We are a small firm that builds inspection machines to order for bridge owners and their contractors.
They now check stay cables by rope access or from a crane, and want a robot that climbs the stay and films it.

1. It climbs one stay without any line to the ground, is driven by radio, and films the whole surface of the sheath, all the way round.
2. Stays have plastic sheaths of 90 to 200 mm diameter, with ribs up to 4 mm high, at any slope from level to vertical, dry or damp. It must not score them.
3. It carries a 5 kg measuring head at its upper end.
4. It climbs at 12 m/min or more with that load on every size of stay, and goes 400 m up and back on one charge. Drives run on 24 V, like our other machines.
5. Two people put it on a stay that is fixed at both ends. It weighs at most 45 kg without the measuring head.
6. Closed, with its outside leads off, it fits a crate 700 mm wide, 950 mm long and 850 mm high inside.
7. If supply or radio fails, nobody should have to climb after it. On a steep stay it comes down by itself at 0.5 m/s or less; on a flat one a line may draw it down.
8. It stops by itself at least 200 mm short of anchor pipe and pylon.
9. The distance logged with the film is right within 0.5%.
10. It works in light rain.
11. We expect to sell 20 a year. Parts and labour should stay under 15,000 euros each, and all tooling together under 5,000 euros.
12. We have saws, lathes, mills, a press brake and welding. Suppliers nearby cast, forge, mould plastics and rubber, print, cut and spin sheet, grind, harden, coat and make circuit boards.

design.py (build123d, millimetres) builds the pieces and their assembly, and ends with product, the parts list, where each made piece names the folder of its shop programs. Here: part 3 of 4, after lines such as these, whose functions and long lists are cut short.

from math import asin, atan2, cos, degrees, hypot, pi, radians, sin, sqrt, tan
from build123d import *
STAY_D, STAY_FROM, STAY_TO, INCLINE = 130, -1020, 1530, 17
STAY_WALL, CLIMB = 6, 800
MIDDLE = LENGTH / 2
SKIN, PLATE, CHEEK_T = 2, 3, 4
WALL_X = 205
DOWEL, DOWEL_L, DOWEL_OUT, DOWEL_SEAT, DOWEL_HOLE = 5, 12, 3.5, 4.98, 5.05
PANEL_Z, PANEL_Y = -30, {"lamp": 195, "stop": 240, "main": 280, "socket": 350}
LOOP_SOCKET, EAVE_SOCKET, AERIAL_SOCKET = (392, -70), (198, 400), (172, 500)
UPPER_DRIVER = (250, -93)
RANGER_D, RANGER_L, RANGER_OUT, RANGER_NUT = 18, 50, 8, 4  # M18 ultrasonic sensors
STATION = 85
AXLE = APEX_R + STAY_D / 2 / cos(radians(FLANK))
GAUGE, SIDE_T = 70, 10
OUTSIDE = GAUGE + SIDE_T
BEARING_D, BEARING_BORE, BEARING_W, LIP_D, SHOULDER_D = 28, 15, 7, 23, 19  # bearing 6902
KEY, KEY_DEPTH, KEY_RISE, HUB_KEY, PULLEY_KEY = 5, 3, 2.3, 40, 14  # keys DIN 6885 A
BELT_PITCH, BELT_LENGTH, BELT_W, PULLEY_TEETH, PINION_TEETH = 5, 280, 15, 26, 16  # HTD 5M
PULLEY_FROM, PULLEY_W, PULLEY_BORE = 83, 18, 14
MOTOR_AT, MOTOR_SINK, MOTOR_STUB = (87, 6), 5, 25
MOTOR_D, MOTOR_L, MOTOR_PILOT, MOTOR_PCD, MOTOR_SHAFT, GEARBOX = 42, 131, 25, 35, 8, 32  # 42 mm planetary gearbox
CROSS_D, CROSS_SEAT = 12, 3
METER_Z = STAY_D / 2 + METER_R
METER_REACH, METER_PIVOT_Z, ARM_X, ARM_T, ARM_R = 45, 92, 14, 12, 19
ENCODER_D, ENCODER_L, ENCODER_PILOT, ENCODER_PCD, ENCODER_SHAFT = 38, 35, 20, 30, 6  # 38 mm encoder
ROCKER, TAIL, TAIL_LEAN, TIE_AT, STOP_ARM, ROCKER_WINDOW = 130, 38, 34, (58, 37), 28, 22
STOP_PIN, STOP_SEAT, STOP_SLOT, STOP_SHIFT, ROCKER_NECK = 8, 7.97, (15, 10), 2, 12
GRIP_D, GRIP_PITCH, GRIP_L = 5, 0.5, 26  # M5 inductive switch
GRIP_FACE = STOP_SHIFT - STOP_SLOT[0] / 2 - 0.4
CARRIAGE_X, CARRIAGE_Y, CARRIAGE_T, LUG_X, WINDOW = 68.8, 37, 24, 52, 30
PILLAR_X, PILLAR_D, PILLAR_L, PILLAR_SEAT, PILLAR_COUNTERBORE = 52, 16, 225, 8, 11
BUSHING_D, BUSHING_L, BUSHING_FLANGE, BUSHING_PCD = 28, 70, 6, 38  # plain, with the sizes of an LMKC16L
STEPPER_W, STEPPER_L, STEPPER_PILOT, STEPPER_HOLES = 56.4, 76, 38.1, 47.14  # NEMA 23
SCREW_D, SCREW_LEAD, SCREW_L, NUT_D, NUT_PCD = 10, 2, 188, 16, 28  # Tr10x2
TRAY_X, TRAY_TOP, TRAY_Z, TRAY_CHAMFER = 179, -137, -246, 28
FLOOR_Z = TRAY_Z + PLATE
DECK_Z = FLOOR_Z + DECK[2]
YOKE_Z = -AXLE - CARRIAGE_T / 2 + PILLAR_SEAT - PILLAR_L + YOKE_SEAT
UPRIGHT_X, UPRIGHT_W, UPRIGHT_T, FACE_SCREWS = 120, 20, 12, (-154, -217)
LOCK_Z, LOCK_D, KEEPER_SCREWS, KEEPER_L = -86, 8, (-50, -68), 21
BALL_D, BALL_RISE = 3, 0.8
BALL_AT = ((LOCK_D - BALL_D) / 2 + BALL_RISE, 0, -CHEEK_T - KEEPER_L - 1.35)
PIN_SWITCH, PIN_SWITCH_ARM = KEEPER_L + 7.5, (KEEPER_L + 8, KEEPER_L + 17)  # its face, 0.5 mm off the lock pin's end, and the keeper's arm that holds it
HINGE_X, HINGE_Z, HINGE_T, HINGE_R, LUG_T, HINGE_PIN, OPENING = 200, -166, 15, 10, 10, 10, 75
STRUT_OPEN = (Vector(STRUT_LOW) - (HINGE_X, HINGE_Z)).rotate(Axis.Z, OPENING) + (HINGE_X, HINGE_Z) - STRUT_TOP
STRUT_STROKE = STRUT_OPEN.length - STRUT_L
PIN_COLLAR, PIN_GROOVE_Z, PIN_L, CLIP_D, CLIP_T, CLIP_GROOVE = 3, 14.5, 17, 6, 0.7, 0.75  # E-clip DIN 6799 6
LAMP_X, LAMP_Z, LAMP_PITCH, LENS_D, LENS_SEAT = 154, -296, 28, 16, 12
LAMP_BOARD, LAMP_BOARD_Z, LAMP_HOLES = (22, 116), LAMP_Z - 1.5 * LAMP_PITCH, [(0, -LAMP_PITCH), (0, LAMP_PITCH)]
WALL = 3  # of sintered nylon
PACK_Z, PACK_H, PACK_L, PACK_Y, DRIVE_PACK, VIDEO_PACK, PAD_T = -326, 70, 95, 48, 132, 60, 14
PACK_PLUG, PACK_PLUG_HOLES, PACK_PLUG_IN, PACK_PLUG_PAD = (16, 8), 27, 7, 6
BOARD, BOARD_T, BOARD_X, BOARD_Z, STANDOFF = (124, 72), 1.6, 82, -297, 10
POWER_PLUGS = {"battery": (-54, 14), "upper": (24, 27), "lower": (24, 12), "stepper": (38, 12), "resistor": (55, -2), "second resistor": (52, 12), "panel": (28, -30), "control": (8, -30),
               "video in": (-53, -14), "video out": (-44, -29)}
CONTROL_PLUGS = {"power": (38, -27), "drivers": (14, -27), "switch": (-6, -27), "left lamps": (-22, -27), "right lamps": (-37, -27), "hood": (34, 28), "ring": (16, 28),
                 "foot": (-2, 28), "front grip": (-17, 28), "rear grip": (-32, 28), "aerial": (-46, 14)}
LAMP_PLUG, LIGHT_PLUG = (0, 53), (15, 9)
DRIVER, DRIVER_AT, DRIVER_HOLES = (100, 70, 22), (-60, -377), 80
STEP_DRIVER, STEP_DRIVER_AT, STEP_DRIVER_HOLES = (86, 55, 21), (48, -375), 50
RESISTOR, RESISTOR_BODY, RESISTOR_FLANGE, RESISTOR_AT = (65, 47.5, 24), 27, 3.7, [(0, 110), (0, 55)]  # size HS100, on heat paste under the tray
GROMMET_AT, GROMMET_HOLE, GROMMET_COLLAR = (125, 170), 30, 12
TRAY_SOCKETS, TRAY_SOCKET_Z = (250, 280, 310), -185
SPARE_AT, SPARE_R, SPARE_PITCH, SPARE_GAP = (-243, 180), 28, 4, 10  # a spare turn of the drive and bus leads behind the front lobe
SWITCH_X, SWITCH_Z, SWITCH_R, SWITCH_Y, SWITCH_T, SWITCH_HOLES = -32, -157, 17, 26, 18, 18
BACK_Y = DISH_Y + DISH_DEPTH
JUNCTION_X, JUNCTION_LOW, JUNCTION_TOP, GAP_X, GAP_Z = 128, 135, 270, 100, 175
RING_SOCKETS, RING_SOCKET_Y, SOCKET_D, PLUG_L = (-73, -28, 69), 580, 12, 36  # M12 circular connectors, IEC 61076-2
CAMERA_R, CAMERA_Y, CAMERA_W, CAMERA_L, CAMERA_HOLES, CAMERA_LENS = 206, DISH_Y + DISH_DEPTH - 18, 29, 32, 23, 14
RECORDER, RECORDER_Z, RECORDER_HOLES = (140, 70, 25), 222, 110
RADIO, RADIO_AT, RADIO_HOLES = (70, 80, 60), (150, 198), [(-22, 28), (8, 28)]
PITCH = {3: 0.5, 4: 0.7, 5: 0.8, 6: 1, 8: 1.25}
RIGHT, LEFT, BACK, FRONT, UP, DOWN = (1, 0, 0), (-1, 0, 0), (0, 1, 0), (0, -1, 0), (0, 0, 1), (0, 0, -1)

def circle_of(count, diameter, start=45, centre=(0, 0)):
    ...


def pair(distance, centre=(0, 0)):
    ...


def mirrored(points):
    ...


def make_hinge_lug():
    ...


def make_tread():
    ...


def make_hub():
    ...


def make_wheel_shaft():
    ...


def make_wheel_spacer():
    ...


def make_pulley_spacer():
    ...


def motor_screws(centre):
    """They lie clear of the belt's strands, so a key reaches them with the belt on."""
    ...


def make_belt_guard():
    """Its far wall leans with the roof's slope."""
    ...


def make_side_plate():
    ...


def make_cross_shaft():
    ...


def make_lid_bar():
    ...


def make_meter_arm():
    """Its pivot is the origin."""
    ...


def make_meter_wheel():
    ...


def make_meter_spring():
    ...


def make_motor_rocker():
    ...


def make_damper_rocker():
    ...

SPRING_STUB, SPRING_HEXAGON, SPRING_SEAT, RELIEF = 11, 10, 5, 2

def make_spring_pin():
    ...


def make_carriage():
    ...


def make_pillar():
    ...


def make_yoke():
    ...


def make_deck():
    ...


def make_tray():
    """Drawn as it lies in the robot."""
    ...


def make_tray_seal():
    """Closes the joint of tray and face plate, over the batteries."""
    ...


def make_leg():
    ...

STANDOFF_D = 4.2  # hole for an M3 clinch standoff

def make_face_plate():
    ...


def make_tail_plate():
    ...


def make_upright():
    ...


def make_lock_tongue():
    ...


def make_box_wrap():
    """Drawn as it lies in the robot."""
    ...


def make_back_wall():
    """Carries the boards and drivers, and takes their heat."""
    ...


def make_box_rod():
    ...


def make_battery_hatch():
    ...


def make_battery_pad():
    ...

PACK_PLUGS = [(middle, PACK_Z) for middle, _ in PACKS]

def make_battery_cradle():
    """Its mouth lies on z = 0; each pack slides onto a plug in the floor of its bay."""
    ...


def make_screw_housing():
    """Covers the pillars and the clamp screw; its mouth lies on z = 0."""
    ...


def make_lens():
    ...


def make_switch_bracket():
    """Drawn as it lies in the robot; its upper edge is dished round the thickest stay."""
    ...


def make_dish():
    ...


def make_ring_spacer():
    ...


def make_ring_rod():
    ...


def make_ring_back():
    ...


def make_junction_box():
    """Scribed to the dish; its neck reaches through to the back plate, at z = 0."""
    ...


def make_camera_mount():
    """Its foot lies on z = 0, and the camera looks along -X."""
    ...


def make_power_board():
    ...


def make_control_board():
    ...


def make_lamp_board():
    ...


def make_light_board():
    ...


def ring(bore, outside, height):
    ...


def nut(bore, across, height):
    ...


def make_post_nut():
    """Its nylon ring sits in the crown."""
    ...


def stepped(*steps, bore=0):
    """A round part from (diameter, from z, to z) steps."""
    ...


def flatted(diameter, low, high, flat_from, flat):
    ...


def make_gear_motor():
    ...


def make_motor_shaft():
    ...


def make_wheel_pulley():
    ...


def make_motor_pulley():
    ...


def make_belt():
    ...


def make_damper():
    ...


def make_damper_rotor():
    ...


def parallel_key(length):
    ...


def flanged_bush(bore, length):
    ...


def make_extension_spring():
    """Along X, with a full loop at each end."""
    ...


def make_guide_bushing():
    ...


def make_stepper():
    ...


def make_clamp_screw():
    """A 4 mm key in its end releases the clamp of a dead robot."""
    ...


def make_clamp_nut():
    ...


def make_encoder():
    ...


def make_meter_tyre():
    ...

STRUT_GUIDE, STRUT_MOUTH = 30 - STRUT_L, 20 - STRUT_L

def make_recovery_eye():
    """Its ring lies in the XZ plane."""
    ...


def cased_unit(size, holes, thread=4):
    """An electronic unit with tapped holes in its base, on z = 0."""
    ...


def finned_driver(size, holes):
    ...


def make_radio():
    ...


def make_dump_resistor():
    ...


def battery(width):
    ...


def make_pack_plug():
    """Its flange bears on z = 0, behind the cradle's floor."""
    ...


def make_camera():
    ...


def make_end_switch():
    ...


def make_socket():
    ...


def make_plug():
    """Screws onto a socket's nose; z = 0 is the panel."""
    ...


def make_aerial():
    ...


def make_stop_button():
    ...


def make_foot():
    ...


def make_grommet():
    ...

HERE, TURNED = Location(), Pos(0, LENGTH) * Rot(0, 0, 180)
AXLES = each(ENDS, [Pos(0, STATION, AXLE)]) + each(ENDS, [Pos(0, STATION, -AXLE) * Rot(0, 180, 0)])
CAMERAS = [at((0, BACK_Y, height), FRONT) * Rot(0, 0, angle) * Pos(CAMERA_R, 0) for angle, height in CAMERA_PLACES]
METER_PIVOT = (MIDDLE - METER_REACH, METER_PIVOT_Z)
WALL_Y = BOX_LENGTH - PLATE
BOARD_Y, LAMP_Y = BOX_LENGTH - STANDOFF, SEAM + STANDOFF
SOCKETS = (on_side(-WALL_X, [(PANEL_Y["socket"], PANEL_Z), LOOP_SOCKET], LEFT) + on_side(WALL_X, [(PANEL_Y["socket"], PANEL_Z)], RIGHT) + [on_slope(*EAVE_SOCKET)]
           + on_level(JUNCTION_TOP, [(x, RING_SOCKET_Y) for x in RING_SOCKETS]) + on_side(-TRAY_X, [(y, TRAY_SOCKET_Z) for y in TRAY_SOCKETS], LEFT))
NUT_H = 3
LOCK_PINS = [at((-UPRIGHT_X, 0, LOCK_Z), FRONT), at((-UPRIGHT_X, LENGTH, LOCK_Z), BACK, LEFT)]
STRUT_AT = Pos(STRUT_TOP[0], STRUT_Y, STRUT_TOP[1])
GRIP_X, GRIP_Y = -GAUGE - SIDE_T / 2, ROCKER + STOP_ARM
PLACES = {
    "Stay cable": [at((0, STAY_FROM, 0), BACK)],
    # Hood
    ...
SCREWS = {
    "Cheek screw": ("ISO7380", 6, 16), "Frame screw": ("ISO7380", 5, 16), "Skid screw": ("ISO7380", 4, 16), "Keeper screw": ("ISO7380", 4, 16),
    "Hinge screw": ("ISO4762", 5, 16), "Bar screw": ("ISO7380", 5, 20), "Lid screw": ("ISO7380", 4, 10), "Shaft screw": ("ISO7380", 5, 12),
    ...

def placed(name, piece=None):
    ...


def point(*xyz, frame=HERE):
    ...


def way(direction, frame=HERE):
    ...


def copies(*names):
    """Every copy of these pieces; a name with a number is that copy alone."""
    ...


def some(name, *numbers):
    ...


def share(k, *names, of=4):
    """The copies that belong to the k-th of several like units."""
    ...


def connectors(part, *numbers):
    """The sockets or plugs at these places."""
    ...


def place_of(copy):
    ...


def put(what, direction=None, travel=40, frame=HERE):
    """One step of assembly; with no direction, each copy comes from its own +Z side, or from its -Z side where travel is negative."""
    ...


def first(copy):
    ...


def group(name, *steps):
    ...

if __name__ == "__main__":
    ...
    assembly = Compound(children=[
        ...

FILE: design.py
        *placed("Side plate", make_side_plate()),  # Side plate
        *placed("Lid bar", make_lid_bar()),  # Lid bar
        *placed("Bar screw"),  # Bar screw
        *placed("Lid screw"),  # Lid screw
        *placed("Stop button", make_stop_button()),  # Stop button
        *placed("Stop button nut", nut(16, 19, NUT_H)),  # Stop button nut
        *placed("Main switch", stepped((14, 0, 2), (9, 2, 5), (SOCKET_D, -22, 0))),  # Main switch
        *placed("Pilot lamp", stepped((14, 0, 2), (10, 2, 7), (SOCKET_D, -18, 0))),  # Pilot lamp
        *placed("Drive socket", make_socket()),  # Drive socket
        *placed("Arming socket", make_socket()),  # Arming socket
        *placed("Encoder socket", make_socket()),  # Encoder socket
        *placed("Bus socket", make_socket()),  # Bus socket
        *placed("Video socket", make_socket()),  # Video socket
        *placed("Panel nut", nut(SOCKET_D, 15, NUT_H)),  # Panel nut
        *placed("Drive plug", make_plug()),  # Drive plug
        *placed("Arming plug", make_plug()),  # Arming plug
        *placed("Encoder plug", make_plug()),  # Encoder plug
        *placed("Bus plug", make_plug()),  # Bus plug
        *placed("Video plug", make_plug()),  # Video plug
        *placed("Aerial", make_aerial()),  # Aerial
        *placed("Tread", make_tread()),  # Tread
        *placed("Hub", make_hub()),  # Hub
        *placed("Wheel shaft", make_wheel_shaft()),  # Wheel shaft
        *placed("Wheel spacer", make_wheel_spacer()),  # Wheel spacer
        *placed("Hub key", parallel_key(HUB_KEY)),  # Hub key
        *placed("Pulley key", parallel_key(PULLEY_KEY)),  # Pulley key
        *placed("Bearing inner", ring(BEARING_BORE, 19.2, BEARING_W)),  # Bearing inner
        *placed("Bearing outer", ring(19.7, BEARING_D, BEARING_W)),  # Bearing outer
        *placed("Pulley spacer", make_pulley_spacer()),  # Pulley spacer
        *placed("Wheel pulley", make_wheel_pulley()),  # Wheel pulley
        *placed("Shaft washer", ring(5.3, 20, 2)),  # Shaft washer
        *placed("Shaft screw"),  # Shaft screw
        *placed("Gear motor", make_gear_motor()),  # Gear motor
        *placed("Motor shaft", make_motor_shaft()),  # Motor shaft
        *placed("Motor screw"),  # Motor screw
        *placed("Motor pulley", make_motor_pulley()),  # Motor pulley
        *placed("Pulley set screw"),  # Pulley set screw
        *placed("Belt", make_belt()),  # Belt
        *placed("Belt guard", make_belt_guard()),  # Belt guard
        *placed("Guard screw"),  # Guard screw
        *placed("Damper", make_damper()),  # Damper
        *placed("Damper rotor", make_damper_rotor()),  # Damper rotor
        *placed("Damper screw"),  # Damper screw
        *placed("Cross shaft", make_cross_shaft()),  # Cross shaft
        *placed("Cross screw"),  # Cross screw
        *placed("Meter arm", make_meter_arm()),  # Meter arm
        *placed("Collar", ring(CROSS_D - 0.04, 24, 8)),  # Collar
        *placed("Encoder", make_encoder()),  # Encoder
        *placed("Encoder shaft", flatted(ENCODER_SHAFT - 0.02, -14.9, 20, 10, 0.5)),  # Encoder shaft
        *placed("Encoder screw"),  # Encoder screw
        *placed("Meter wheel", make_meter_wheel()),  # Meter wheel
        *placed("Meter tyre", make_meter_tyre()),  # Meter tyre
        *placed("Meter set screw"),  # Meter set screw
        *placed("Meter spring", make_meter_spring()),  # Meter spring
        *placed("Motor rocker", make_motor_rocker()),  # Motor rocker
        *placed("Damper rocker", make_damper_rocker()),  # Damper rocker
        *placed("Spring pin", make_spring_pin()),  # Spring pin
        *placed("Grip switch", stepped((GRIP_D, 0, GRIP_L))),  # Grip switch
        *placed("Grip nut", nut(GRIP_D, 8, 2.5)),  # Grip nut
        *placed("Rocker spring", make_extension_spring()),  # Rocker spring
        *placed("Carriage", make_carriage()),  # Carriage
        *placed("Pivot bush", flanged_bush(CROSS_D, 12)),  # Pivot bush
        *placed("Stop pin", stepped((STOP_PIN, 0, 24))),  # Stop pin
        *placed("Pillar", make_pillar()),  # Pillar
        *placed("Pillar screw"),  # Pillar screw
        *placed("Yoke", make_yoke()),  # Yoke
        *placed("Yoke screw"),  # Yoke screw
        *placed("Clamp nut", make_clamp_nut()),  # Clamp nut
        *placed("Nut screw"),  # Nut screw
        *placed("Deck", make_deck()),  # Deck
        *placed("Deck screw"),  # Deck screw
        *placed("Guide bushing", make_guide_bushing()),  # Guide bushing
        *placed("Bushing screw"),  # Bushing screw
        *placed("Clamp motor", make_stepper()),  # Clamp motor
        *placed("Clamp screw", make_clamp_screw()),  # Clamp screw
        *placed("Stepper screw"),  # Stepper screw
        *placed("Tray", make_tray()),  # Tray
        *placed("Tray seal", make_tray_seal()),  # Tray seal
        *placed("Leg", make_leg()),  # Leg
        *placed("Leg screw"),  # Leg screw
        *placed("Recovery eye", make_recovery_eye()),  # Recovery eye
        *placed("Eye nut", make_post_nut()),  # Eye nut
        *placed("Grommet", make_grommet()),  # Grommet
        *placed("Hinge lug", make_hinge_lug()),  # Hinge lug
        *placed("Hinge bush", flanged_bush(HINGE_PIN, 10)),  # Hinge bush
        *placed("Lug screw"),  # Lug screw
        *placed("Upright", make_upright()),  # Upright
        *placed("Lock tongue", make_lock_tongue()),  # Lock tongue
        *placed("Floor screw"),  # Floor screw
        *placed("Face plate", make_face_plate()),  # Face plate
        *placed("Tail plate", make_tail_plate()),  # Tail plate
        *placed("Face screw"),  # Face screw
        *placed("Switch bracket", make_switch_bracket()),  # Switch bracket
        *placed("Bracket screw"),  # Bracket screw
        *placed("End switch", make_end_switch()),  # End switch
        *placed("Switch screw"),  # Switch screw
        *placed("White lens", make_lens()),  # White lens
        *placed("Red lens", make_lens()),  # Red lens
        *placed("Lamp board", make_lamp_board()),  # Lamp board
        *placed("Box rod", make_box_rod()),  # Box rod
        *placed("Rod screw"),  # Rod screw
        *placed("Back wall", make_back_wall()),  # Back wall
        *placed("Control board", make_control_board()),  # Control board
        *placed("Power board", make_power_board()),  # Power board
        *placed("Standoff", ring(3, STANDOFF_D, STANDOFF)),  # Standoff
        *placed("Board screw"),  # Board screw
        *placed("Motor driver", finned_driver(DRIVER, DRIVER_HOLES)),  # Motor driver
        *placed("Stepper driver", finned_driver(STEP_DRIVER, STEP_DRIVER_HOLES)),  # Stepper driver
        *placed("Driver screw"),  # Driver screw
        *placed("Dump resistor", make_dump_resistor()),  # Dump resistor
        *placed("Resistor screw"),  # Resistor screw
        *placed("Screw housing", make_screw_housing()),  # Screw housing
        *placed("Battery cradle", make_battery_cradle()),  # Battery cradle
        *placed("Insert", stepped((5, -8, 0), bore=4)),  # Insert
        *placed("Insert screw"),  # Insert screw
        *placed("Pack plug", make_pack_plug()),  # Pack plug
        *placed("Pack plug screw"),  # Pack plug screw
        *placed("Drive battery", battery(DRIVE_PACK)),  # Drive battery
        *placed("Video battery", battery(VIDEO_PACK)),  # Video battery

        *placed("Battery pad", make_battery_pad()),  # Battery pad
        *placed("Battery hatch", make_battery_hatch()),  # Battery hatch
        *placed("Hatch screw"),  # Hatch screw
        *placed("Box wrap", make_box_wrap()),  # Box wrap
        *placed("Wrap screw"),  # Wrap screw
        *placed("Foot", make_foot()),  # Foot
        *placed("Ring spacer", make_ring_spacer()),  # Ring spacer
        *placed("Ring rod", make_ring_rod()),  # Ring rod
        *placed("Ring screw"),  # Ring screw
        *placed("Dish", make_dish()),  # Dish
        *placed("Ring back", make_ring_back()),  # Ring back
        *placed("Junction box", make_junction_box()),  # Junction box
        *placed("Camera mount", make_camera_mount()),  # Camera mount
        *placed("Mount screw"),  # Mount screw
        *placed("Camera", make_camera()),  # Camera
        *placed("Camera screw"),  # Camera screw
        *placed("Light board", make_light_board()),  # Light board
        *placed("Recorder", cased_unit(RECORDER, pair(RECORDER_HOLES))),  # Recorder
        *placed("Radio", make_radio()),  # Radio
        *placed("Unit screw"),  # Unit screw
    ])

    # ======== Pieces
    BLACK, GREY, BRIGHT = "#1c2020 paint", "#3f4746 paint", "aluminium"
    SHEET, BAR, STAINLESS = "aluminium 5052-H32", "aluminium 6061-T6", "stainless steel 303"

    def female(size, points, z0, z1, pitch=None):
        return [{"male": False, "d": size, "pitch": pitch or PITCH[size], "from": [x, y, z0], "to": [x, y, z1]} for x, y in points]

    def male(size, z0, z1, pitch=None):
        return [{"male": True, "d": size, "pitch": pitch or PITCH[size], "from": [0, 0, z0], "to": [0, 0, z1]}]

    def bought(name, material, finish, grams=None, threads=None):
        return {key: value for key, value in dict(bought=name, material=material, finish=finish, grams=grams, threads=threads).items() if value}

    AXIS = [(0, 0)]
    made = [
        (SHEET, BLACK, ["Front cheek", "Rear cheek", "Bulkhead", "Left wall", "Right wall", "Tray", "Tail plate", "Back wall", "Ring back", "Camera mount"]),
        (SHEET, GREY, ["Front roof", "Rear roof", "Lid", "Left eave", "Right eave", "Face plate", "Box wrap"]),
        (SHEET, "#2c3334 paint", ["Dish"]),
        (SHEET, "#66747a paint", ["Lobe band"]),
        (SHEET, BRIGHT, ["Switch bracket"]),
        (BAR, BRIGHT, ["Handle", "Post", "Ring spacer", "Ring rod", "Box rod", "Wheel spacer", "Pulley spacer", "Meter wheel", "Deck", "Yoke", "Lid bar", "Hinge block", "Hinge lug"]),
        (BAR, "black anodised aluminium", ["Side plate", "Motor rocker", "Damper rocker", "Carriage", "Hub", "Meter arm", "Keeper", "Upright", "Lock tongue", "Leg"]),
        (STAINLESS, "stainless steel", ["Cross shaft", "Spring pin", "Strut pin"]),
        ("stainless steel 420", "stainless steel", ["Wheel shaft"]),
        ("hardened shaft steel", "chrome", ["Pillar"]),
        ("stainless steel 304", "stainless steel", ["Meter spring"]),
        ("acetal (POM)", "black plastic", ["Skid"]),
        ("rubber NR", "#e0b000 rubber", ["Tread"]),
        ("foam", "black foam", ["Battery pad", "Tray seal"]),
        ("PA12", "#3f4746 plastic", ["Battery hatch", "Screw housing", "Battery cradle", "Belt guard"]),
        ("PA12", "#2c3334 plastic", ["Junction box"]),
        ("acrylic", "white plastic", ["White lens"]),
        ("acrylic", "#f02010 plastic", ["Red lens"]),
        ("FR4", "green plastic", ["Power board", "Control board", "Lamp board", "Light board"]),
    ]
    pieces = {name: {"folder": "lens" if name.endswith("lens") else name.lower().replace(" ", "_"), "material": material, "finish": finish}
              for material, finish, names in made for name in names}
    for name, threads in {
        "Spring pin": male(8, -RELIEF, -SPRING_STUB),
        "Motor rocker": female(8, [(TAIL_LEAN - ROCKER, -TAIL)], 0, SIDE_T),
        "Keeper": [{"male": False, "d": GRIP_D, "pitch": GRIP_PITCH, "from": [PIN_SWITCH_ARM[1], LOCK_Z, 0], "to": [PIN_SWITCH_ARM[0], LOCK_Z, 0]}],
        "Damper rocker": female(8, [(ROCKER - TAIL_LEAN, -TAIL)], 0, SIDE_T)
        + [{"male": False, "d": GRIP_D, "pitch": GRIP_PITCH, "from": [GRIP_Y, -ROCKER_NECK, SIDE_T / 2], "to": [GRIP_Y, GRIP_FACE, SIDE_T / 2]}],
    }.items():
        pieces[name]["threads"] = threads
    DARK_SCREWS = ("Cheek screw", "Frame screw", "Lid screw", "Hatch screw", "Wrap screw", "Rod screw", "Cross screw", "Strut screw")
    pieces |= {name: {"bought": f"{standard} M{size}x{length}", "finish": "blackened steel" if name in DARK_SCREWS else "stainless steel"}
               for name, (standard, size, length) in SCREWS.items()}
    GEAR_MOTOR = f"brushless gear motor 42 mm, 24 V 62 W 4000 rpm, Hall sensors, planetary {GEARBOX}:1"
    STEPPER = "stepper motor NEMA 23, 24 V 2.8 A 1.9 N m, with integral lead screw Tr10x2, hexagon socket in its end, and flanged nut"
    LOCK_PIN = "ball lock pin 8 x 25 with release button and pull ring"
    STRUT = "gas strut 6/15, 120 N, oil-damped in extension, 218 between eyes"
    # Right-handed on wheels 1 and 3, left-handed on 2 and 4; listed as one piece
    DAMPER = "one-way viscous rotary damper 57 mm for continuous rotation, finned, 2 N m at 80 rpm, 20 W continuous"
    ENCODER = "rotary encoder 38 mm, 1000 lines, 5 to 24 V"
    pieces |= {
        "Stay cable": bought(f"HDPE stay-cable sheath {STAY_D} x {STAY_WALL}", "HDPE", "#c9cfc6 plastic"),
        "Gear motor": bought(GEAR_MOTOR, "steel", "black paint", 800, female(4, motor_screws((0, 0)), 0, -9)),
        "Motor shaft": bought(GEAR_MOTOR, "steel", "steel", 19),
        "Clamp motor": bought(STEPPER, "steel", "black paint", 1000),
        "Clamp screw": bought(STEPPER, "steel", "steel", 130),
        "Clamp nut": bought(STEPPER, "phosphor bronze", "bronze", 38, female(4, circle_of(4, NUT_PCD), 0, 4)),
        "Damper": bought(DAMPER, "aluminium", "black anodised aluminium", 95),
        "Damper rotor": bought(DAMPER, "steel", "steel", 45),
        "Encoder": bought(ENCODER, "aluminium", "aluminium", 95, female(3, circle_of(3, ENCODER_PCD, 30), 0, -7)),
        "Encoder shaft": bought(ENCODER, "steel", "steel", 9),
        "Bearing inner": {"bought": "BEARING 6902"},
        "Bearing outer": {"bought": "BEARING 6902"},
        "Wheel pulley": bought(f"toothed pulley HTD {PULLEY_TEETH}-5M-15, no flanges, bore 14 with keyway", "aluminium", "black anodised aluminium"),
        "Motor pulley": bought(f"toothed pulley HTD {PINION_TEETH}-5M-15, two flanges, D-bore 8", "steel", "blackened steel",
                               threads=[{"male": False, "d": 3, "pitch": 0.5, "from": [MOTOR_SHAFT / 2 - 1, 0, PULLEY_W / 2], "to": [10, 0, PULLEY_W / 2]}]),
        "Belt": bought(f"toothed belt HTD {BELT_LENGTH}-5M-{BELT_W}", "rubber", "black rubber"),
        "Hub key": bought(f"parallel key DIN 6885 A 5x5x{HUB_KEY}", "steel", "steel"),
        "Pulley key": bought(f"parallel key DIN 6885 A 5x5x{PULLEY_KEY}", "steel", "steel"),
        "Shaft washer": bought("large washer 5.3 x 20 x 2", "stainless steel 304", "stainless steel"),
        "Collar": bought("slit clamp collar 12 mm", "aluminium", "aluminium"),
        "Meter tyre": bought("O-ring 42 x 4", "rubber NBR", "black rubber"),
        "Rocker spring": bought("extension spring 4.5 x 28 x 132, 20 coils, 16 N/mm, full loops", "spring steel", "zinc steel", 200),
        "Pivot bush": bought("flanged polymer bush 12 x 14 x 12", "acetal (POM)", "#d8d090 plastic"),
        "Hinge bush": bought("flanged polymer bush 10 x 12 x 10", "acetal (POM)", "#d8d090 plastic"),
        "Guide bushing": bought("plain linear bushing 16 x 28 x 70, centre flange, two PTFE-bronze liners", "aluminium", "aluminium", 110),
        "Stop pin": {"bought": "ISO2338 8x24"},
        "Hinge bolt": bought("shoulder screw ISO 7379 10 x 12, M8", "stainless steel 304", "stainless steel", threads=male(8, 0, -13)),
        "Lock pin": bought(LOCK_PIN, "stainless steel 304", "stainless steel"),
        "Lock ball": bought(LOCK_PIN, "stainless steel 304", "stainless steel"),
        "Post nut": {"bought": "ISO7040 M6"},
        "Eye nut": {"bought": "ISO7040 M6"},
        "Recovery eye": bought("eye bolt DIN 580 M6", "stainless steel 304", "stainless steel", threads=male(6, 0, -13)),
        "Dowel": {"bought": f"ISO2338 {DOWEL}x{DOWEL_L}", "finish": "blackened steel"},
        "Strut tube": bought(STRUT, "steel", "black paint", 75),
        "Strut rod": bought(STRUT, "steel", "chrome", 35),
        "Strut clip": {"bought": f"DIN6799 {CLIP_D}"},
        "Range sensor": bought("ultrasonic range sensor M18, 60 to 1000 mm, 24 V 0.6 W, NPN normally closed, IP67", "PBT-GF30", "black plastic", 25,
                               male(RANGER_D, RANGER_OUT - RANGER_L, RANGER_OUT, 1)),
        "Sensor nut": bought("panel nut M18x1", "PA6-GF30", "black plastic", threads=female(RANGER_D, AXIS, 0, RANGER_NUT, 1)),
        "Grip switch": bought("inductive proximity sensor M5, 1.5 mm, 24 V 0.2 W, NPN normally closed, IP67", "stainless steel 304", "stainless steel", 4,
                              male(GRIP_D, 0, GRIP_L, GRIP_PITCH)),
        "Grip nut": {"bought": f"ISO4035 M{GRIP_D}x{GRIP_PITCH}"},
        "Pin switch": bought("inductive proximity sensor M5, 1.5 mm, 24 V 0.2 W, NPN normally open, IP67", "stainless steel 304", "stainless steel", 4,
                             male(GRIP_D, 0, GRIP_L, GRIP_PITCH)),
        "Pin nut": {"bought": f"ISO4035 M{GRIP_D}x{GRIP_PITCH}"},
        "Pack plug": bought("two-pole panel battery plug XT60, keyed, 30 A", "PA6", "yellow plastic", 8, female(3, pair(PACK_PLUG_HOLES), 0, -7)),
        "Standoff": {"bought": f"STANDOFF M3x{STANDOFF}"},
        "Insert": {"bought": "INSERT M4x8"},
        "Foot": {"bought": "FOOT 20x5"},
        "Grommet": bought("rubber sleeve grommet 24 x 30", "rubber", "black rubber"),
        "Aerial": bought("stud-mount aerial 433 MHz with elbow and coaxial lead", "brass", "chrome", 28, male(SOCKET_D, 0, -12, 1)),
        "Panel nut": bought("panel nut M12x1", "brass", "chrome", threads=female(SOCKET_D, AXIS, 0, NUT_H, 1)),
        "Stop button nut": bought("panel nut M16x1", "brass", "chrome", threads=female(16, AXIS, 0, NUT_H, 1)),
        "Stop button": bought("emergency stop button 16 mm, normally closed, 24 V 3 A", "PC", "red plastic", 16, male(16, 0, -12, 1)),
        "Main switch": bought("latching push switch 12 mm, 24 V 2 A", "brass", "white plastic", 12, male(SOCKET_D, 0, -12, 1)),
        "Pilot lamp": bought("LED pilot lamp 12 mm, 24 V 0.3 W", "PC", "red plastic", 5, male(SOCKET_D, 0, -12, 1)),
        "End switch": bought("whisker limit switch IP67, 24 V 1 A", "PBT-GF30", "white plastic", 45),
        "Motor driver": bought("two-channel brushless driver 12 to 36 V, 2 x 8 A, RS-485, two switch inputs", "aluminium", "blue anodised aluminium", 210, female(4, pair(DRIVER_HOLES), 0, 8)),
        "Stepper driver": bought("stepper driver 12 to 36 V, 3 A, RS-485, with stall detection", "aluminium", "black anodised aluminium", 130, female(4, pair(STEP_DRIVER_HOLES), 0, 8)),
        "Dump resistor": bought("aluminium-housed resistor 4.7 ohm 100 W", "aluminium", "gold", 115),
        "Drive battery": bought("lithium-ion battery 25.9 V 15 Ah, 30 A, with protection board, thermistor and XT60 socket", "PVC", "blue plastic", 1800),
        "Video battery": bought("lithium-ion battery 14.8 V 10 Ah, with protection board, thermistor and XT60 socket", "PVC", "blue plastic", 750),
        "Camera": bought("camera 1080p with wide-angle lens, 12 V 2 W", "aluminium", "black anodised aluminium", 55, female(3, pair(CAMERA_HOLES), 0, -7)),
        "Recorder": bought("four-channel video recorder 9 to 36 V 6 W, with 12 V 3 A output, counter input and RS-485", "aluminium", "aluminium", 260, female(4, pair(RECORDER_HOLES), 0, 8)),
        "Radio": bought("video radio 5.8 GHz, 12 V 5 W, 600 m", "ABS", "grey plastic", 230, female(4, mirrored(RADIO_HOLES), 0, 8)),
    }
    # No plug enters the socket of another lead
    CODINGS = {"Drive": "L-coded, five pins of 16 A", "Arming": "D-coded, four pins of 4 A", "Encoder": "A-coded, eight pins of 2 A",
               "Bus": "B-coded, five pins of 4 A", "Video": "T-coded, four pins of 12 A"}
    for service, coding in CODINGS.items():
        pieces[f"{service} socket"] = bought(f"panel socket M12, {coding}", "brass", "chrome", 12, male(SOCKET_D, 0, -12, 1) + male(SOCKET_D, 2, 9, 1))
        pieces[f"{service} plug"] = bought(f"cable plug M12, {coding}, moulded onto its lead", "brass", "chrome", 16, female(SOCKET_D, AXIS, 2, 9, 1))

    # ======== Bodies and joints
    WHEELS = (1, 2, 3, 4)
    SPINNING = ("Tread", "Hub", "Wheel shaft", "Wheel spacer", "Hub key", "Pulley key", "Bearing inner", "Pulley spacer", "Wheel pulley", "Shaft washer", "Shaft screw",
                "Damper rotor")
    STANDING = ("Bearing outer", "Gear motor", "Motor screw", "Belt", "Belt guard", "Guard screw", "Damper", "Damper screw")
    CARRIER = {1: "hood", 2: "hood", 3: "front rocker", 4: "rear rocker"}
    bodies = {
        "lower half": copies("Tray", "Grommet", "Hinge lug", "Hinge bush", "Lug screw", "Upright", "Lock tongue", "Floor screw", "Face plate", "Tail plate", "Face screw",
                             "Switch bracket", "Bracket screw", "End switch", "Switch screw", "White lens", "Red lens", "Lamp board", "Box rod", "Rod screw", "Back wall",
                             "Control board", "Power board", "Motor driver-2", "Stepper driver", "Dump resistor", "Resistor screw", "Screw housing", "Battery cradle",
                             "Drive battery", "Video battery", "Battery pad", "Battery hatch", "Hatch screw", "Box wrap", "Wrap screw", "Foot", "Deck", "Deck screw",
                             "Guide bushing", "Bushing screw", "Clamp motor", "Stepper screw", "Tray seal", "Leg", "Leg screw", "Recovery eye", "Eye nut",
                             "Pack plug", "Pack plug screw", "Strut pin-2", "Strut clip-2", "Strut screw-2")
        + copies("Standoff")[:12] + copies("Board screw")[:12] + copies("Driver screw")[2:] + copies("Insert")[:8] + copies("Insert screw")[:8]
        + connectors("socket", 8, 9, 10) + connectors("plug", 8, 9, 10) + some("Panel nut", 8, 9, 10),
        "strut tube": copies("Strut tube"),
        "strut rod": copies("Strut rod"),
        "carriage": copies("Carriage", "Stop pin", "Pillar", "Pillar screw", "Yoke", "Yoke screw", "Clamp nut", "Nut screw", "Rocker spring") + copies("Pivot bush")[1:],
        "clamp screw": copies("Clamp screw"),
        "meter arm": copies("Meter arm", "Pivot bush-1", "Encoder", "Encoder screw"),
        "meter wheel": copies("Meter wheel", "Meter tyre", "Meter set screw", "Encoder shaft"),
        "front lock pin": ["Lock pin-1"],
        "rear lock pin": ["Lock pin-2"],
        "front lock ball": ["Lock ball-1"],
        "rear lock ball": ["Lock ball-2"],
    }
    for k in (3, 4):
        bodies[CARRIER[k]] = (share(k, *STANDING) + share(k - 2, "Motor rocker", "Damper rocker", "Spring pin", "Grip switch", "Grip nut", of=2)
                              + share(k - 1, "Cross shaft", "Cross screw", of=3))
    for k in WHEELS:
        bodies[f"wheel {k}"] = share(k, *SPINNING)
        bodies[f"motor {k}"] = share(k, "Motor shaft", "Motor pulley", "Pulley set screw")
    moving = {copy for listed in bodies.values() for copy in listed} | {"Stay cable-1"}
    bodies = {"stay": ["Stay cable-1"], "hood": [copy for copy in copies(*PLACES) if copy not in moving], **bodies}

    def joint(name, kind, on, origin, axis, frame=HERE, moves=None, **more):
        return {"name": name, "type": kind, "on": on, "moves": moves or name, "at": point(*origin, frame=frame), "axis": way(axis, frame), **more}

    BUSHING_END = (BUSHING_L - BUSHING_FLANGE) / 2
    CLAMP_OPEN = round(DECK_Z + BUSHING_FLANGE + BUSHING_END + AXLE + CARRIAGE_T / 2 + 0.1, 1)
    CLAMP_SHUT = round(DECK_Z - BUSHING_END - YOKE_Z - 0.1, 1)
    SWING = [round(degrees(sign * (STOP_SLOT[0] - STOP_PIN - 2 * sign * STOP_SHIFT) / 2 / STOP_ARM), 1) for sign in (-1, 1)]
    METER_SWING, PIN_PULL, LOCKS = [-9.5, 18.8], 36, ((1, "front"), (2, "rear"))

    def locks(part, travel):
        return {f"{end} lock {part}": travel for _, end in LOCKS}

    joints = [
        joint("climb", "slide", "stay", (0, STATION, 0), BACK, moves="hood", range=[0, CLIMB], lifts_off=True),
        *[joint(f"{end} lock pin", "slide", "hood", (0, 0, -CHEEK_T), UP, LOCK_PINS[k - 1], range=[0, PIN_PULL], comes_out=True,
                holds_by=[f"Lock ball-{k}", f"Keeper-{k}"], after={f"{end} lock ball": BALL_RISE}) for k, end in LOCKS],
        *[joint(f"{end} lock ball", "slide", f"{end} lock pin", BALL_AT, LEFT, LOCK_PINS[k - 1], range=[0, BALL_RISE]) for k, end in LOCKS],
        # Opened by two people at the stay's foot. The strut lets the lower half down slowly, and holds it at its own end, 250 mm open.
        joint("open", "hinge", "hood", (HINGE_X, MIDDLE, HINGE_Z), FRONT, moves="lower half", range=[0, OPENING], holds_by=["Lock tongue-1", "Lock pin-1"],
              after={"clamp": CLAMP_OPEN, "climb": CLIMB, **locks("ball", BALL_RISE), **locks("pin", PIN_PULL)}),
        joint("strut swing", "hinge", "hood", (0, 0, 0), FRONT, STRUT_AT, moves="strut tube", range=[-2, round(degrees(atan2(STRUT_OPEN.X, -STRUT_OPEN.Y))) + 1]),
        joint("strut", "slide", "strut tube", (0, 0, STRUT_GUIDE), DOWN, STRUT_AT, moves="strut rod", range=[0, round(STRUT_STROKE, 2)]),
        # The screw runs up until both grip switches see their rockers 4 mm off the stop pins, and 3 mm on: a 130 mm cable at 0, 90 at 47, 200 at -83.
        # It never stalls and never backs off. Each wheel then presses with 320 N, and with 290 to 370 N anywhere between its stops, 7 mm in and 25 mm out.
        # Without both switches the controller doesn't climb. The springs' loops bear 990 MPa in work, and 1220 with both rockers fully out.
        joint("clamp", "slide", "lower half", (PILLAR_X, MIDDLE, DECK_Z), UP, moves="carriage", range=[CLAMP_OPEN, CLAMP_SHUT]),
        joint("clamp screw", "hinge", "lower half", (0, MIDDLE, DECK_Z), UP),
        joint("meter arm", "hinge", "hood", (ARM_X, *METER_PIVOT), RIGHT, range=METER_SWING),
        joint("meter wheel", "hinge", "meter arm", (0, MIDDLE, METER_Z), LEFT),
        *[joint(CARRIER[k], "hinge", "carriage", (0, ROCKER, 0), RIGHT, AXLES[k - 1], range=SWING) for k in (3, 4)],
        *[joint(f"wheel {k}", "hinge", CARRIER[k], (0, 0, 0), LEFT if k % 2 else RIGHT, AXLES[k - 1]) for k in WHEELS],
        *[joint(f"motor {k}", "hinge", CARRIER[k], (GAUGE, *MOTOR_AT), LEFT if k % 2 else RIGHT, AXLES[k - 1]) for k in WHEELS],
    ]

    # TIG stitch welds make the shell one piece
    welds = [("Front roof-1", "Bulkhead-1"), ("Front roof-1", "Bulkhead-4"), ("Rear roof-1", "Bulkhead-2"), ("Rear roof-1", "Bulkhead-3"),
             *[(f"Lobe band-{k}", f"Bulkhead-{k}") for k in WHEELS],
             *[(f"{side} {piece}-1", f"Bulkhead-{k}") for side, ks in (("Right", (1, 2)), ("Left", (3, 4))) for piece in ("wall", "eave") for k in ks]]
    presses = [*zip(copies("Pivot bush"), ["Meter arm-1"] + ["Carriage-1"] * 4), *zip(copies("Hinge bush"), copies("Hinge lug")),
               *[(pin, "Carriage-1") for pin in copies("Stop pin")],
               *zip(copies("Standoff"), ["Face plate-1"] * 4 + ["Back wall-1"] * 8 + some("Camera mount", 1, 1, 2, 2, 3, 3, 4, 4)),
               *zip(copies("Insert"), ["Battery cradle-1"] * 4 + ["Screw housing-1"] * 4 + ["Junction box-1"] * 4),
               *zip(copies("Bearing inner"), some("Wheel shaft", 1, 1, 2, 2, 3, 3, 4, 4)),
               *zip(copies("Dowel"), some("Side plate", 1, 2) + some("Keeper", 1, 1) + some("Side plate", 1, 2) + some("Keeper", 2, 2)),
               *zip(copies("Damper rotor"), copies("Wheel shaft"))]  # a roller clutch, which grips the hard journal downhill only
    glued = [*[(lens, "Face plate-1") for lens in copies("White lens", "Red lens")], *zip(copies("Foot"), ["Box wrap-1"] * 4 + copies("Leg")),
             ("Battery pad-1", "Battery hatch-1"), ("Tray seal-1", "Face plate-1")]
    clamped = [(collar, "Cross shaft-1") for collar in copies("Collar")]
    joins = [[a, b, how] for how, pairs in (("weld", welds), ("press", presses), ("glue", glued), ("overmould", zip(copies("Tread"), copies("Hub"))),
                                            ("clamp", clamped), ("snap", zip(copies("Strut clip"), copies("Strut pin")))) for a, b in pairs]

    # ======== Order of assembly. For service the front cheek comes off, and the drive frame leaves its rear dowels and drops out of the opened hood;
    # a wheel is exchanged with its shaft and bearings, which slide out of their seats. The box's wrap comes off the boards.
    def axle_steps(k):
        frame = AXLES[k - 1]
        wheel = group(f"cast wheel {k}", first(f"Hub-{k}"), [{"put": [f"Tread-{k}"], "in_place": "poured"}])  # pressed and cured in its mould
        bearings = [put([f"Bearing inner-{n}", f"Bearing outer-{n}"]) for n in (2 * k - 1, 2 * k)]
        return wheel + group(f"axle {k}", first(f"Wheel shaft-{k}"), put(f"Hub key-{k}"), put(f"@cast wheel {k}", RIGHT, 180, frame), put(f"Wheel spacer-{k}", travel=80), *bearings)

    def motor_steps(k):
        return put(share(k, "Gear motor", "Motor shaft"), travel=-40) + put(share(k, "Motor screw"))

    def belt_steps(k):
        """The belt is laid on with the motor slid in, and the flangeless pulley enters it; the motor is then drawn back and its screws are tightened."""
        def singly(*names):
            return sum((put(share(k, name)) for name in names), [])

        return (singly("Motor pulley", "Pulley set screw") + [{"put": [f"Belt-{k}"], "in_place": "wound"}]
                + singly("Pulley spacer", "Pulley key", "Wheel pulley", "Shaft washer", "Shaft screw", "Belt guard", "Guard screw")
                + put(share(k, "Damper", "Damper rotor")) + put(share(k, "Damper screw")))

    def socket_steps(*numbers):
        return put(connectors("socket", *numbers)) + put(some("Panel nut", *numbers), travel=-12)

    def ranger_steps(k):
        return put(f"Range sensor-{k}", travel=60) + put(f"Sensor nut-{2 * k - 1}", travel=15) + put(f"Sensor nut-{2 * k}", travel=-50)

    def rocker_side(k):
        frame, shafts, screws = AXLES[k - 1], share(k - 1, "Cross shaft", of=3), share(k - 1, "Cross screw", of=3)
        return group(f"rocker side {k}", first(f"Motor rocker-{k - 2}"), put(f"@axle {k}", LEFT, 60, frame), motor_steps(k), put(shafts, LEFT, 20, frame), put(screws[:2]))

    def rocker_steps(k):
        return (put(f"@rocker side {k}", RIGHT, 190, AXLES[k - 1]) + put(f"Damper rocker-{k - 2}", travel=-40) + put(share(k - 1, "Cross screw", of=3)[2:])
                + put(share(k - 2, "Spring pin", of=2)) + put(f"Grip switch-{k - 2}") + put(f"Grip nut-{k - 2}") + belt_steps(k))

    def cheek_steps(k, name, outward):
        inward = tuple(-value for value in outward)
        return first(name) + put(share(k, "Skid", of=2) + [f"@keeper {k}"], inward, 20) + put(share(k, "Skid screw", "Keeper screw", of=2))

    def camera_steps(k):
        return group(f"camera {k}", first(f"Camera mount-{k}"), put(some("Standoff", 11 + 2 * k, 12 + 2 * k), travel=-15), put(f"Camera-{k}", travel=-30),
                     put(share(k, "Camera screw")), put(f"Light board-{k}"), put(some("Board screw", 11 + 2 * k, 12 + 2 * k)))

    order = [
        *sum((axle_steps(k) + camera_steps(k) for k in WHEELS), []),
        *group("shod meter wheel", first("Meter wheel-1"), put("Meter tyre", travel=-15)),
        *group("meter", first("Meter arm-1"), put("Pivot bush-1"), put(copies("Encoder", "Encoder shaft"), travel=-40), put("Encoder screw"),
               put("@shod meter wheel", LEFT), put("Meter set screw")),
        *group("left side", first("Side plate-2"), put(some("Dowel", 2, 6), travel=-15), motor_steps(2)),
        *group("drive frame", first("Side plate-1"), put(some("Dowel", 1, 5), travel=-15), put(["@axle 1", "@axle 2"], LEFT, 60), motor_steps(1), put(some("Cross shaft", 1, 2), LEFT, 20),
               put(some("Cross screw", 1, 2)), put("Collar-2", LEFT, 130), put("@meter", LEFT, 150), put("Collar-1", LEFT, 110), put("@left side", LEFT, 170),
               put(some("Cross screw", 3, 4)), put("Meter spring"), put("Lid bar", UP), put("Bar screw"), belt_steps(1), belt_steps(2)),
        *group("shell", first("Front roof-1"), put(some("Bulkhead", 1, 4), BACK, 20), put(some("Lobe band", 1, 4), FRONT, 110), put(copies("Left wall", "Right wall"), BACK, 20),
               put(some("Bulkhead", 2, 3), BACK, 20), put(copies("Left eave", "Right eave")), put("Rear roof", UP), put(some("Lobe band", 2, 3), BACK, 110)),
        *[step for k in (1, 2) for step in group(f"keeper {k}", first(f"Keeper-{k}"), put(some("Dowel", 4 * k - 1, 4 * k), travel=-15),
                                                  put(f"Pin switch-{k}"), put(f"Pin nut-{k}"))],
        *[step for k in range(1, 9) for step in group(f"post {k}", first(f"Post-{k}"), put(f"Stud-{k}"))],
        *group("strut", [{"put": copies("Strut tube", "Strut rod")}], put("Strut pin", FRONT, 20), put("Strut clip", LEFT, 15)),
        *group("front end", cheek_steps(1, "Front cheek-1", FRONT), ranger_steps(1), put("@strut", BACK, 20), put("Strut screw-1")),
        *group("rear end", cheek_steps(2, "Rear cheek-1", BACK), put("Ring spacer", BACK, 20), put(copies("Ring screw")[:4]), put(copies("Stud")[8:])),
        *group("junction", first("Junction box-1"), put(copies("Insert")[8:]), socket_steps(5, 6, 7)),
        *group("camera plate", first("Ring back-1"), put("Radio"), put(copies("Unit screw")[2:]), put("Recorder"), put(copies("Unit screw")[:2]),
               put([f"@camera {k}" for k in WHEELS], FRONT), put("Mount screw"), ranger_steps(2)),
        *group("upper half", first("@shell"), socket_steps(1, 2, 3, 4), put("Aerial"), put("Panel nut-11", travel=-12), put(copies("Main switch", "Pilot lamp", "Stop button"), travel=30),
               put(some("Panel nut", 12, 13) + copies("Stop button nut"), travel=-25), put("Motor driver-1"), put(some("Driver screw", 1, 2)),
               put("Handle-1", RIGHT, 70), put("Handle-2", LEFT, 70), put([f"@post {k}" for k in (1, 2, 3, 4)], FRONT, 110), put([f"@post {k}" for k in (5, 6, 7, 8)], BACK, 110),
               [{"put": [nut], "path": [[15 * v for v in way(UP, place_of(nut))], [200 * v for v in way(DOWN)]]} for nut in copies("Post nut")],
               put("Hinge block", DOWN, 80), put("Hinge screw"),
               put("@rear end", BACK), put(share(2, "Cheek screw", of=2)),
               [{"put": ["@drive frame"], "path": [[6 * v for v in way(FRONT)], [340 * v for v in way(DOWN)]]}], put(share(2, "Frame screw", of=2)),
               put("@front end", FRONT, 60), put(share(1, "Cheek screw", "Frame screw", of=2)), put("Lid", UP, 100), put("Lid screw"),
               put("Dish", BACK), put("Ring rod", travel=130), put("@junction", UP, 150), put("@camera plate", BACK, 60),
               put(copies("Ring screw")[4:] + copies("Insert screw")[8:])),
        *rocker_side(3), *rocker_side(4),
        *group("bogie", first("Carriage-1"), put(copies("Pivot bush")[1:] + copies("Stop pin")), put("Pillar", DOWN, 20), put("Pillar screw"),
               rocker_steps(3), rocker_steps(4), put("Rocker spring-1", LEFT), put("Rocker spring-2", RIGHT)),
        *group("cradle", first("Battery cradle-1"), put(copies("Insert")[:4]), put("Pack plug", travel=-20), put("Pack plug screw", travel=60)),
        *group("housing", first("Screw housing-1"), put(copies("Insert")[4:8])),
        *group("face", first("Face plate-1"), put(copies("Standoff")[:4], travel=-15), put(copies("White lens", "Red lens")), put("Tray seal", BACK, 20), put("Lamp board", BACK),
               put(copies("Board screw")[:4]), put("@cradle", BACK, 20), put(copies("Insert screw")[:4])),
        *group("electrics", first("Back wall-1"), put(copies("Standoff")[4:12], travel=-15),
               put(copies("Control board", "Power board", "Motor driver-2", "Stepper driver")),
               put(copies("Board screw")[4:12] + copies("Driver screw")[2:]), put("@housing", BACK, 20), put(copies("Insert screw")[4:8]),
               put("Box rod", FRONT, 60), put(copies("Rod screw")[4:])),
        *group("end sensor", first("Switch bracket-1"), put("End switch"), put("Switch screw")),
        *[step for k in (1, 2) for step in group(f"lug {k}", first(f"Hinge lug-{k}"), put(f"Hinge bush-{k}"))],
        *group("hatch", first("Battery hatch-1"), put("Battery pad", BACK, 70)),
        *group("lower unit", first("Tray-1"), put(["@lug 1", "@lug 2"], RIGHT, 20), put("Lug screw"), socket_steps(8, 9, 10), put("Grommet"),
               put("Dump resistor"), put("Resistor screw"),
               put("Recovery eye"), put("Eye nut", travel=15), put("Leg", DOWN), put("Leg screw"), put("Deck", travel=120),
               put("Deck screw"), put("Guide bushing", travel=140), put("Bushing screw"), put(copies("Clamp motor", "Clamp screw"), travel=290), put("Stepper screw"),
               put(copies("Upright", "Lock tongue") + ["@end sensor"], UP, 120), put(copies("Floor screw", "Bracket screw")), put("@bogie", UP, 230),
               put("Clamp nut", DOWN, 120), put("Yoke", DOWN, 120), put(copies("Yoke screw", "Nut screw")), put("Tail plate", BACK), put("@electrics", DOWN, 200),
               put("@face", FRONT, 70), put(copies("Face screw") + copies("Rod screw")[:4]), put("Box wrap", DOWN, 240), put("Wrap screw"), put("Foot", DOWN, 10),
               put(copies("Drive battery", "Video battery"), FRONT, 60), put("@hatch", FRONT, 60), put("Hatch screw", travel=70)),
        *first("Stay cable-1"), *put("@upper half", UP, 400), *put("@lower unit", DOWN, 300), *put("Hinge bolt"), *put("Strut screw-2"),
        *put(copies("Lock pin", "Lock ball")), *put(connectors("plug", *range(1, 11))),
    ]

    # ======== Electrics
    # Both packs slide onto plugs in the cradle; with the hatch off they pull straight out, and are charged off the robot.
    # Drive rails: drive battery, 25.9 V, 30 A. A motor takes 3.3 A at its rating, and its driver limits it to 6.3 A: 12.6 A a driver, 25.2 A in all.
    #   Upper rail: 15 A fuse, 16 A relay, red-brown lead with 16 A pins, upper driver (motors 1 and 2).
    #   Lower rail: 15 A fuse, 16 A relay, lower driver (motors 3 and 4), and the stepper driver (clamp motor, 1.6 A, only at standstill).
    # Stop chain: 2 A fuse, main switch, stop button, arming loop, and a relay that the controller holds; its four-core lead passes the hinge.
    #   It charges both rails through 22 ohms, and only then does the controller close their relays. Any break in it, a stop by radio or the
    #   controller's watchdog opens both, and puts two dump resistors across the rails, each by its own relay, where the back-driven motors brake
    #   into them with no supply.
    #   With the dampers and one resistor a dead robot sinks at 0.45 m/s at most, and the tray takes the resistors' heat. A holding brake would strand it aloft, so there is none;
    #   on flat stays a line on the recovery eye draws it down. While armed, the first resistor takes only what lifts the rails over 31 V.
    # Logic rail: after the main switch, 24 V, 0.3 A, for lamps and sensors, and 3.3 V on the control board.
    # Video rail: video battery, 14.8 V, 2 A, through a 3 A fuse and a relay that the main switch closes, by the blue lead to the recorder,
    #   which gives cameras, lights, radios and the encoder their 12 V.
    # RS-485 runs from the control board, with a TVS array at each of its plugs, to the three drivers and, by the grey lead, to the recorder.
    #   Hall sensors share their motor's cable, and the encoder goes by the dark lead to the recorder.
    # The two pin switches go to the upper driver, which reports them by RS-485. The controller doesn't climb until both see their lock pins,
    #   and a broken wire reads as a missing pin.
    # Each other sensor has its input on the control board, where a broken wire reads as a stop: the two grip switches; the range sensors, which look
    #   along the sheath and end the run 400 mm before pylon or anchor pipe (the upper one by the grey lead); the end switch, which feels for what
    #   hangs under the cable.
    # The three leads to the lower half have the slack for its whole swing; they span its mouth, so they are unplugged to pass the stay in or out.
    # The hood is drained. The tray sheds its water through the face plate's scuppers; the leads are sealed into the grommets, and the back wall
    #   to the tray, with silicone, and the boards are lacquered.
    def lead(d, colour, *legs):
        """A cable through the points of its legs; a leg is a body, and points on it."""
        spots = [(body, Vector(spot)) for body, *run in legs for spot in run]
        ways = [(b - a).normalized() for (_, a), (_, b) in zip(spots, spots[1:])]
        return {"d": d, "finish": f"{colour} rubber", "through": [[body, point(*spot), way((before + after).normalized())]
                                                                  for (body, spot), before, after in zip(spots, [ways[0], *ways], [*ways, ways[-1]])]}

    def tail(x, z, y, reach=30):
        """A lead's end at a plug that faces the front."""
        return [(x, y, z), (x, y - reach, z)]

    def power(name):
        return tail(BOARD_X + POWER_PLUGS[name][0], BOARD_Z + POWER_PLUGS[name][1], BOARD_Y - BOARD_T)

    def control(name):
        return tail(CONTROL_PLUGS[name][0] - BOARD_X, BOARD_Z + CONTROL_PLUGS[name][1], BOARD_Y - BOARD_T)

    def lower_driver(shift):
        return tail(DRIVER_AT[0] + shift, DRIVER_AT[1] + 30, WALL_Y - DRIVER[2], 20)[::-1]

    def step_driver(shift):
        return tail(STEP_DRIVER_AT[0] + shift, STEP_DRIVER_AT[1] + 22, WALL_Y - STEP_DRIVER[2], 20)[::-1]

    def up_through(side, dx, dy):
        x, y = side * GROMMET_AT[0] + dx, GROMMET_AT[1] + dy
        return [(x - side * 12, y - 12, TRAY_Z - 42), (x, y, TRAY_Z - 12), (x, y, FLOOR_Z + GROMMET_COLLAR + 2)]

    def past_hinge(dy):
        return [(150, 175 + dy, -200), (164, 200 + dy, -165)]

    def over_frame(dy):
        run = [(178, 250, -128), (186, 290, -105), (184, 280, -60), (162, 245, -5), (125, 218, 65), (100, 208, 108), (OUTSIDE, 206, 122), (-OUTSIDE, 206, 122), (-100, 207, 108)]
        return [(x, y + dy, z) for x, y, z in run]

    def tray_socket(k):
        y = TRAY_SOCKETS[k]
        return [(-122, y - 45, TRAY_SOCKET_Z - 12), (-128, y - 12, TRAY_SOCKET_Z), (-152, y, TRAY_SOCKET_Z), (12 - TRAY_X, y, TRAY_SOCKET_Z)]

    def tray_plug(k):
        y = TRAY_SOCKETS[k]
        return [(-250, y, -214), (-228, y, TRAY_SOCKET_Z), (-TRAY_X - PLUG_L, y, TRAY_SOCKET_Z)]

    def spare_turn(k):
        """The slack that pays out as the lower half opens, and the bend into the plug."""
        x, y = SPARE_AT[0] - k * SPARE_GAP, TRAY_SOCKETS[k]
        turn = circle_of(8, 2 * SPARE_R, 0, (SPARE_AT[1], TRAY_SOCKET_Z + SPARE_R))[:7]
        bend = circle_of(8, 2 * SPARE_R, 180, (x + SPARE_R, y - SPARE_R))
        return ([(x + (6 - n) * SPARE_PITCH, *spot) for n, spot in enumerate(turn)]
                + [(*spot, TRAY_SOCKET_Z) for spot in (bend[0], bend[-1], (-TRAY_X - PLUG_L, y))])

    def ring_plug(k):
        return [(RING_SOCKETS[k], RING_SOCKET_Y, JUNCTION_TOP + PLUG_L), (RING_SOCKETS[k], RING_SOCKET_Y, JUNCTION_TOP + PLUG_L + 8)]

    def motor_end(k):
        return [tuple((AXLES[k - 1] * Pos(x, *MOTOR_AT)).position) for x in (GAUGE + MOTOR_SINK - MOTOR_L, -OUTSIDE)]

    def from_grip(k):
        run = [(GRIP_X, GRIP_Y, GRIP_FACE - GRIP_L), (GRIP_X, 156, -41), (GRIP_X, 147, -46), (GRIP_X, 138, -40), (-77, 133, -26), (-86, 127, -13), (-100, 116, -2), (-116, 88, 12)]
        return [tuple((AXLES[k - 1] * Pos(*spot)).position) for spot in run]

    def on_camera(k, *spots):
        return [tuple((CAMERAS[k] * Pos(*spot)).position) for spot in spots]

    def from_recorder(side, dy, dz):
        return [(side * x, BACK_Y - 19 + dy, RECORDER_Z + dz) for x in (RECORDER[0] / 2, GAP_X + 4)]

    def lamp_end(side):
        x, z = side * LAMP_X, LAMP_BOARD_Z + LAMP_PLUG[1]
        return [(x - side * 20, 75, z - 8), (x, 35, z), (x, LAMP_Y + BOARD_T, z)]

    LOW, HOOD, INNER = "lower half", "hood", 12 - WALL_X
    PACK_ENDS = [[(x, PACK_Y + PACK_PLUG_PAD + WALL + 7, z), (x, PACK_Y + 36, z)] for x, z in PACK_PLUGS]
    LEFT_SOCKET = [(INNER, PANEL_Y["socket"], PANEL_Z), (INNER + 15, PANEL_Y["socket"], PANEL_Z)]
    LIGHT_LEAD = [(12, CAMERA_W / 2), (12, 24), (0, 36), (-18, 35), (-27, 25), (-22, LIGHT_PLUG[0]), (-STANDOFF - BOARD_T, LIGHT_PLUG[0])]
    DRIVER_X = SKIN - WALL_X + DRIVER[2] / 2
    cables = [
        # Outside
        lead(7, "#3a3c42", (HOOD, *ring_plug(0), (-71, 566, 345), (-68, 538, 340), (-72, 512, 300), (-99, 470, 232), (-134, 420, 156), (-181, 360, 68), (-233, 300, 8),
                            (-279, 280, -47), (-321, 280, -124)), (LOW, (-351, 280, -222), (-340, 280, -285), (-298, 276, -299), (-263, 252, -262), (-238, 221, -210), *spare_turn(1))),
        lead(7, "#38262e", (HOOD, *ring_plug(1), (-6, 570, 343), (23, 545, 319), (45, 520, 272), (84, 480, 194), (135, 440, 125), (215, 392, 40), (268, 362, 2),
                            (258, PANEL_Y["socket"], PANEL_Z + 2), (WALL_X + PLUG_L, PANEL_Y["socket"], PANEL_Z))),
        lead(4.5, "#2456c8", (HOOD, *ring_plug(2), (48, 570, 326), (10, 550, 308), (-31, 532, 275), (-91, 530, 200), (-159, 532, 101), (-217, 534, -2), (-243, 534, -150),
                              (-243, 490, -192)), (LOW, (-236, 400, -243), (-246, 370, -300), (-234, 340, -345), (-218, 320, -310), (-230, 345, -235), (-238, 365, -215),
                                                   (-244, 360, -270), (-232, 332, -325), (-236, 312, -280), *tray_plug(2))),
        lead(8, "#3c2624", (HOOD, (-WALL_X - PLUG_L, PANEL_Y["socket"], PANEL_Z), (-254, 348, -34), (-282, 324, -76), (-314, 290, -147)),
             (LOW, (-339, 265, -215), (-351, 250, -280), (-325, 248, -306), (-282, 238, -288), (-245, 222, -246), (-224, 211, -200), *spare_turn(0))),
        lead(6, "#4a4e52", (HOOD, *[tuple((SOCKETS[3] * Pos(0, 0, z)).position) for z in (PLUG_L, PLUG_L + 12)], (-275, 396, 75), (-305, 385, 48), (-306, 375, -10), (-288, 380, -54),
                            (-256, LOOP_SOCKET[0], LOOP_SOCKET[1] + 1), (-WALL_X - PLUG_L, *LOOP_SOCKET))),
        # In the box and the tray
        lead(8, "red", (LOW, *PACK_ENDS[0], (-10, 115, -322), (20, 150, -295), *power("battery")[::-1])),
        lead(5, "blue", (LOW, *PACK_ENDS[1], (55, 120, -324), *power("video in")[::-1])),
        lead(5, "blue", (LOW, *power("video out"), (10, 125, -296), (-70, 135, -300), *up_through(-1, 6, -5), *tray_socket(2))),
        lead(7, "red", (LOW, *power("upper"), (20, 150, -285), (-70, 145, -300), *up_through(-1, -6, -4), *tray_socket(0))),
        lead(4, "grey", (LOW, *control("hood"), (-80, 155, -292), *up_through(-1, -7, 4), *tray_socket(0))),
        lead(4, "grey", (LOW, *control("ring"), (-92, 152, -294), *up_through(-1, 0, 0), *tray_socket(1))),
        lead(7, "red", (LOW, *power("lower"), (50, 140, -310), (0, 150, -342), *lower_driver(38))),

        lead(5, "red", (LOW, *power("stepper"), (100, 150, -315), *step_driver(30))),
        *[lead(4, "white", (LOW, *power(plug), *run, *[(x + RESISTOR[0] / 2 + reach, y, TRAY_Z - RESISTOR[2] / 2) for reach in (25, 0)]))
          for (x, y), plug, run in zip(RESISTOR_AT, ("resistor", "second resistor"),
                                       ([(128, 140, -292), (95, 116, -270)], [(136, 140, -278), (105, 85, -265)]))],
        lead(4, "black", (LOW, *power("control"), (20, 160, -324), *control("power")[::-1])),
        lead(4, "grey", (LOW, *control("drivers"), (-58, 165, -336), *lower_driver(15))),
        lead(4, "grey", (LOW, *lower_driver(25)[::-1], (-5, 160, -352), *step_driver(-25))),
        lead(3, "white", (LOW, *control("left lamps"), *lamp_end(-1))),
        lead(3, "white", (LOW, *control("right lamps"), (0, 120, -300), *lamp_end(1))),
        lead(3, "grey", (LOW, *control("switch"), (0, 140, -315), *up_through(1, -5, -6), (108, 110, -230), (40, 30, -226), (-15, 17, -222),
                         (SWITCH_X, SWITCH_Y - SWITCH_T / 2, -204), (SWITCH_X, SWITCH_Y - SWITCH_T / 2, SWITCH_Z - 34))),
        lead(5, "black", (LOW, *step_driver(0)[::-1], (85, 150, -325), *up_through(1, -4, 6), (105, 200, -219), (45, 208, -222), (8, 212, -220),
                          (0, MIDDLE - STEPPER_W / 2, DECK_Z + 14))),
        lead(5.5, "black", ("front rocker", *motor_end(3), (112, 160, -112)), (LOW, (150, 110, -160), (140, 120, -205), *up_through(1, 6, 0)[::-1], (30, 135, -335), *lower_driver(-5))),
        lead(5.5, "black", ("rear rocker", *motor_end(4), (-112, 358, -112)), (LOW, (-135, 385, -170), (-122, 330, -218), (-119, 215, -215), *up_through(-1, 6, 5)[::-1],
                                                                               (-100, 150, -330), *lower_driver(-30))),
        lead(3, "grey", ("front rocker", *from_grip(3)), (LOW, (156, 116, -160), (144, 126, -200), *up_through(1, 0, 0)[::-1], (0, 135, -285), *control("front grip")[::-1])),
        lead(3, "grey", ("rear rocker", *from_grip(4)), (LOW, (-141, 380, -170), (-129, 330, -218), (-126, 215, -215), *up_through(-1, 0, 8)[::-1],
                                                         *control("rear grip")[::-1])),
        # In the hood
        lead(5.5, "black", (HOOD, *motor_end(1), (-104, 172, 88), (-140, 170, 25), (-175, 165, -60), (DRIVER_X, 182, UPPER_DRIVER[1]),
                            (DRIVER_X, UPPER_DRIVER[0] - DRIVER[0] / 2, UPPER_DRIVER[1]))),
        lead(5.5, "black", (HOOD, *motor_end(2), (97, 334, 109), (OUTSIDE, 318, 122), (0, 319, 122), (-OUTSIDE, 317, 122), (-104, 311, 102), (-140, 320, 35), (-168, 335, -60),
                            (DRIVER_X, 320, UPPER_DRIVER[1]), (DRIVER_X, UPPER_DRIVER[0] + DRIVER[0] / 2, UPPER_DRIVER[1]))),
        lead(4, "grey", ("meter arm", (ARM_X + ARM_T + ENCODER_L, MIDDLE, METER_Z), (OUTSIDE, MIDDLE, METER_Z)),
             (HOOD, (112, 270, 75), (150, 325, 0), (-INNER - 20, PANEL_Y["socket"], PANEL_Z), (-INNER, PANEL_Y["socket"], PANEL_Z))),
        lead(7, "red", (HOOD, *LEFT_SOCKET, (-152, 335, -55), (-150, 305, -95), (-166, 285, -123), (SKIN - WALL_X + DRIVER[2], 280, -123))),
        # From the pin switches, through the bulkheads' cable ways
        *[lead(3, "grey", (HOOD, *[(x, MIDDLE - side * (MIDDLE - y), z) for x, y, z in ((-UPRIGHT_X, CHEEK_T + PIN_SWITCH + GRIP_L, LOCK_Z), (-121, 72, -85),
                                                                                         (-159, 101, -66), (-184, 128, -102), (DRIVER_X, 170, -112))],
                           (DRIVER_X, UPPER_DRIVER[0] - side * DRIVER[0] / 2, -112))) for side in (1, -1)],
        lead(3, "black", (HOOD, (22 - WALL_X, PANEL_Y["main"], PANEL_Z + 3), (-170, PANEL_Y["main"], PANEL_Z + 3), (-156, 260, PANEL_Z), (-168, PANEL_Y["stop"], PANEL_Z),
                          (26 - WALL_X, PANEL_Y["stop"], PANEL_Z))),
        lead(3, "black", (HOOD, (26 - WALL_X, PANEL_Y["stop"], PANEL_Z - 4), (-168, PANEL_Y["stop"], PANEL_Z - 4), (-158, 218, PANEL_Z), (-172, PANEL_Y["lamp"], PANEL_Z),
                          (18 - WALL_X, PANEL_Y["lamp"], PANEL_Z))),
        lead(3, "black", (HOOD, (26 - WALL_X, PANEL_Y["stop"], PANEL_Z + 4), (-166, PANEL_Y["stop"], PANEL_Z + 4), (-150, 275, -18), (-155, 370, -12),
                          *[tuple((SOCKETS[3] * Pos(0, 0, z)).position) for z in (-28, -12)])),
        lead(3, "black", (HOOD, (INNER, *LOOP_SOCKET), (INNER + 15, *LOOP_SOCKET), (-150, 362, -42), (-152, 310, -33), (-170, PANEL_Y["main"], PANEL_Z - 3),
                          (22 - WALL_X, PANEL_Y["main"], PANEL_Z - 3))),
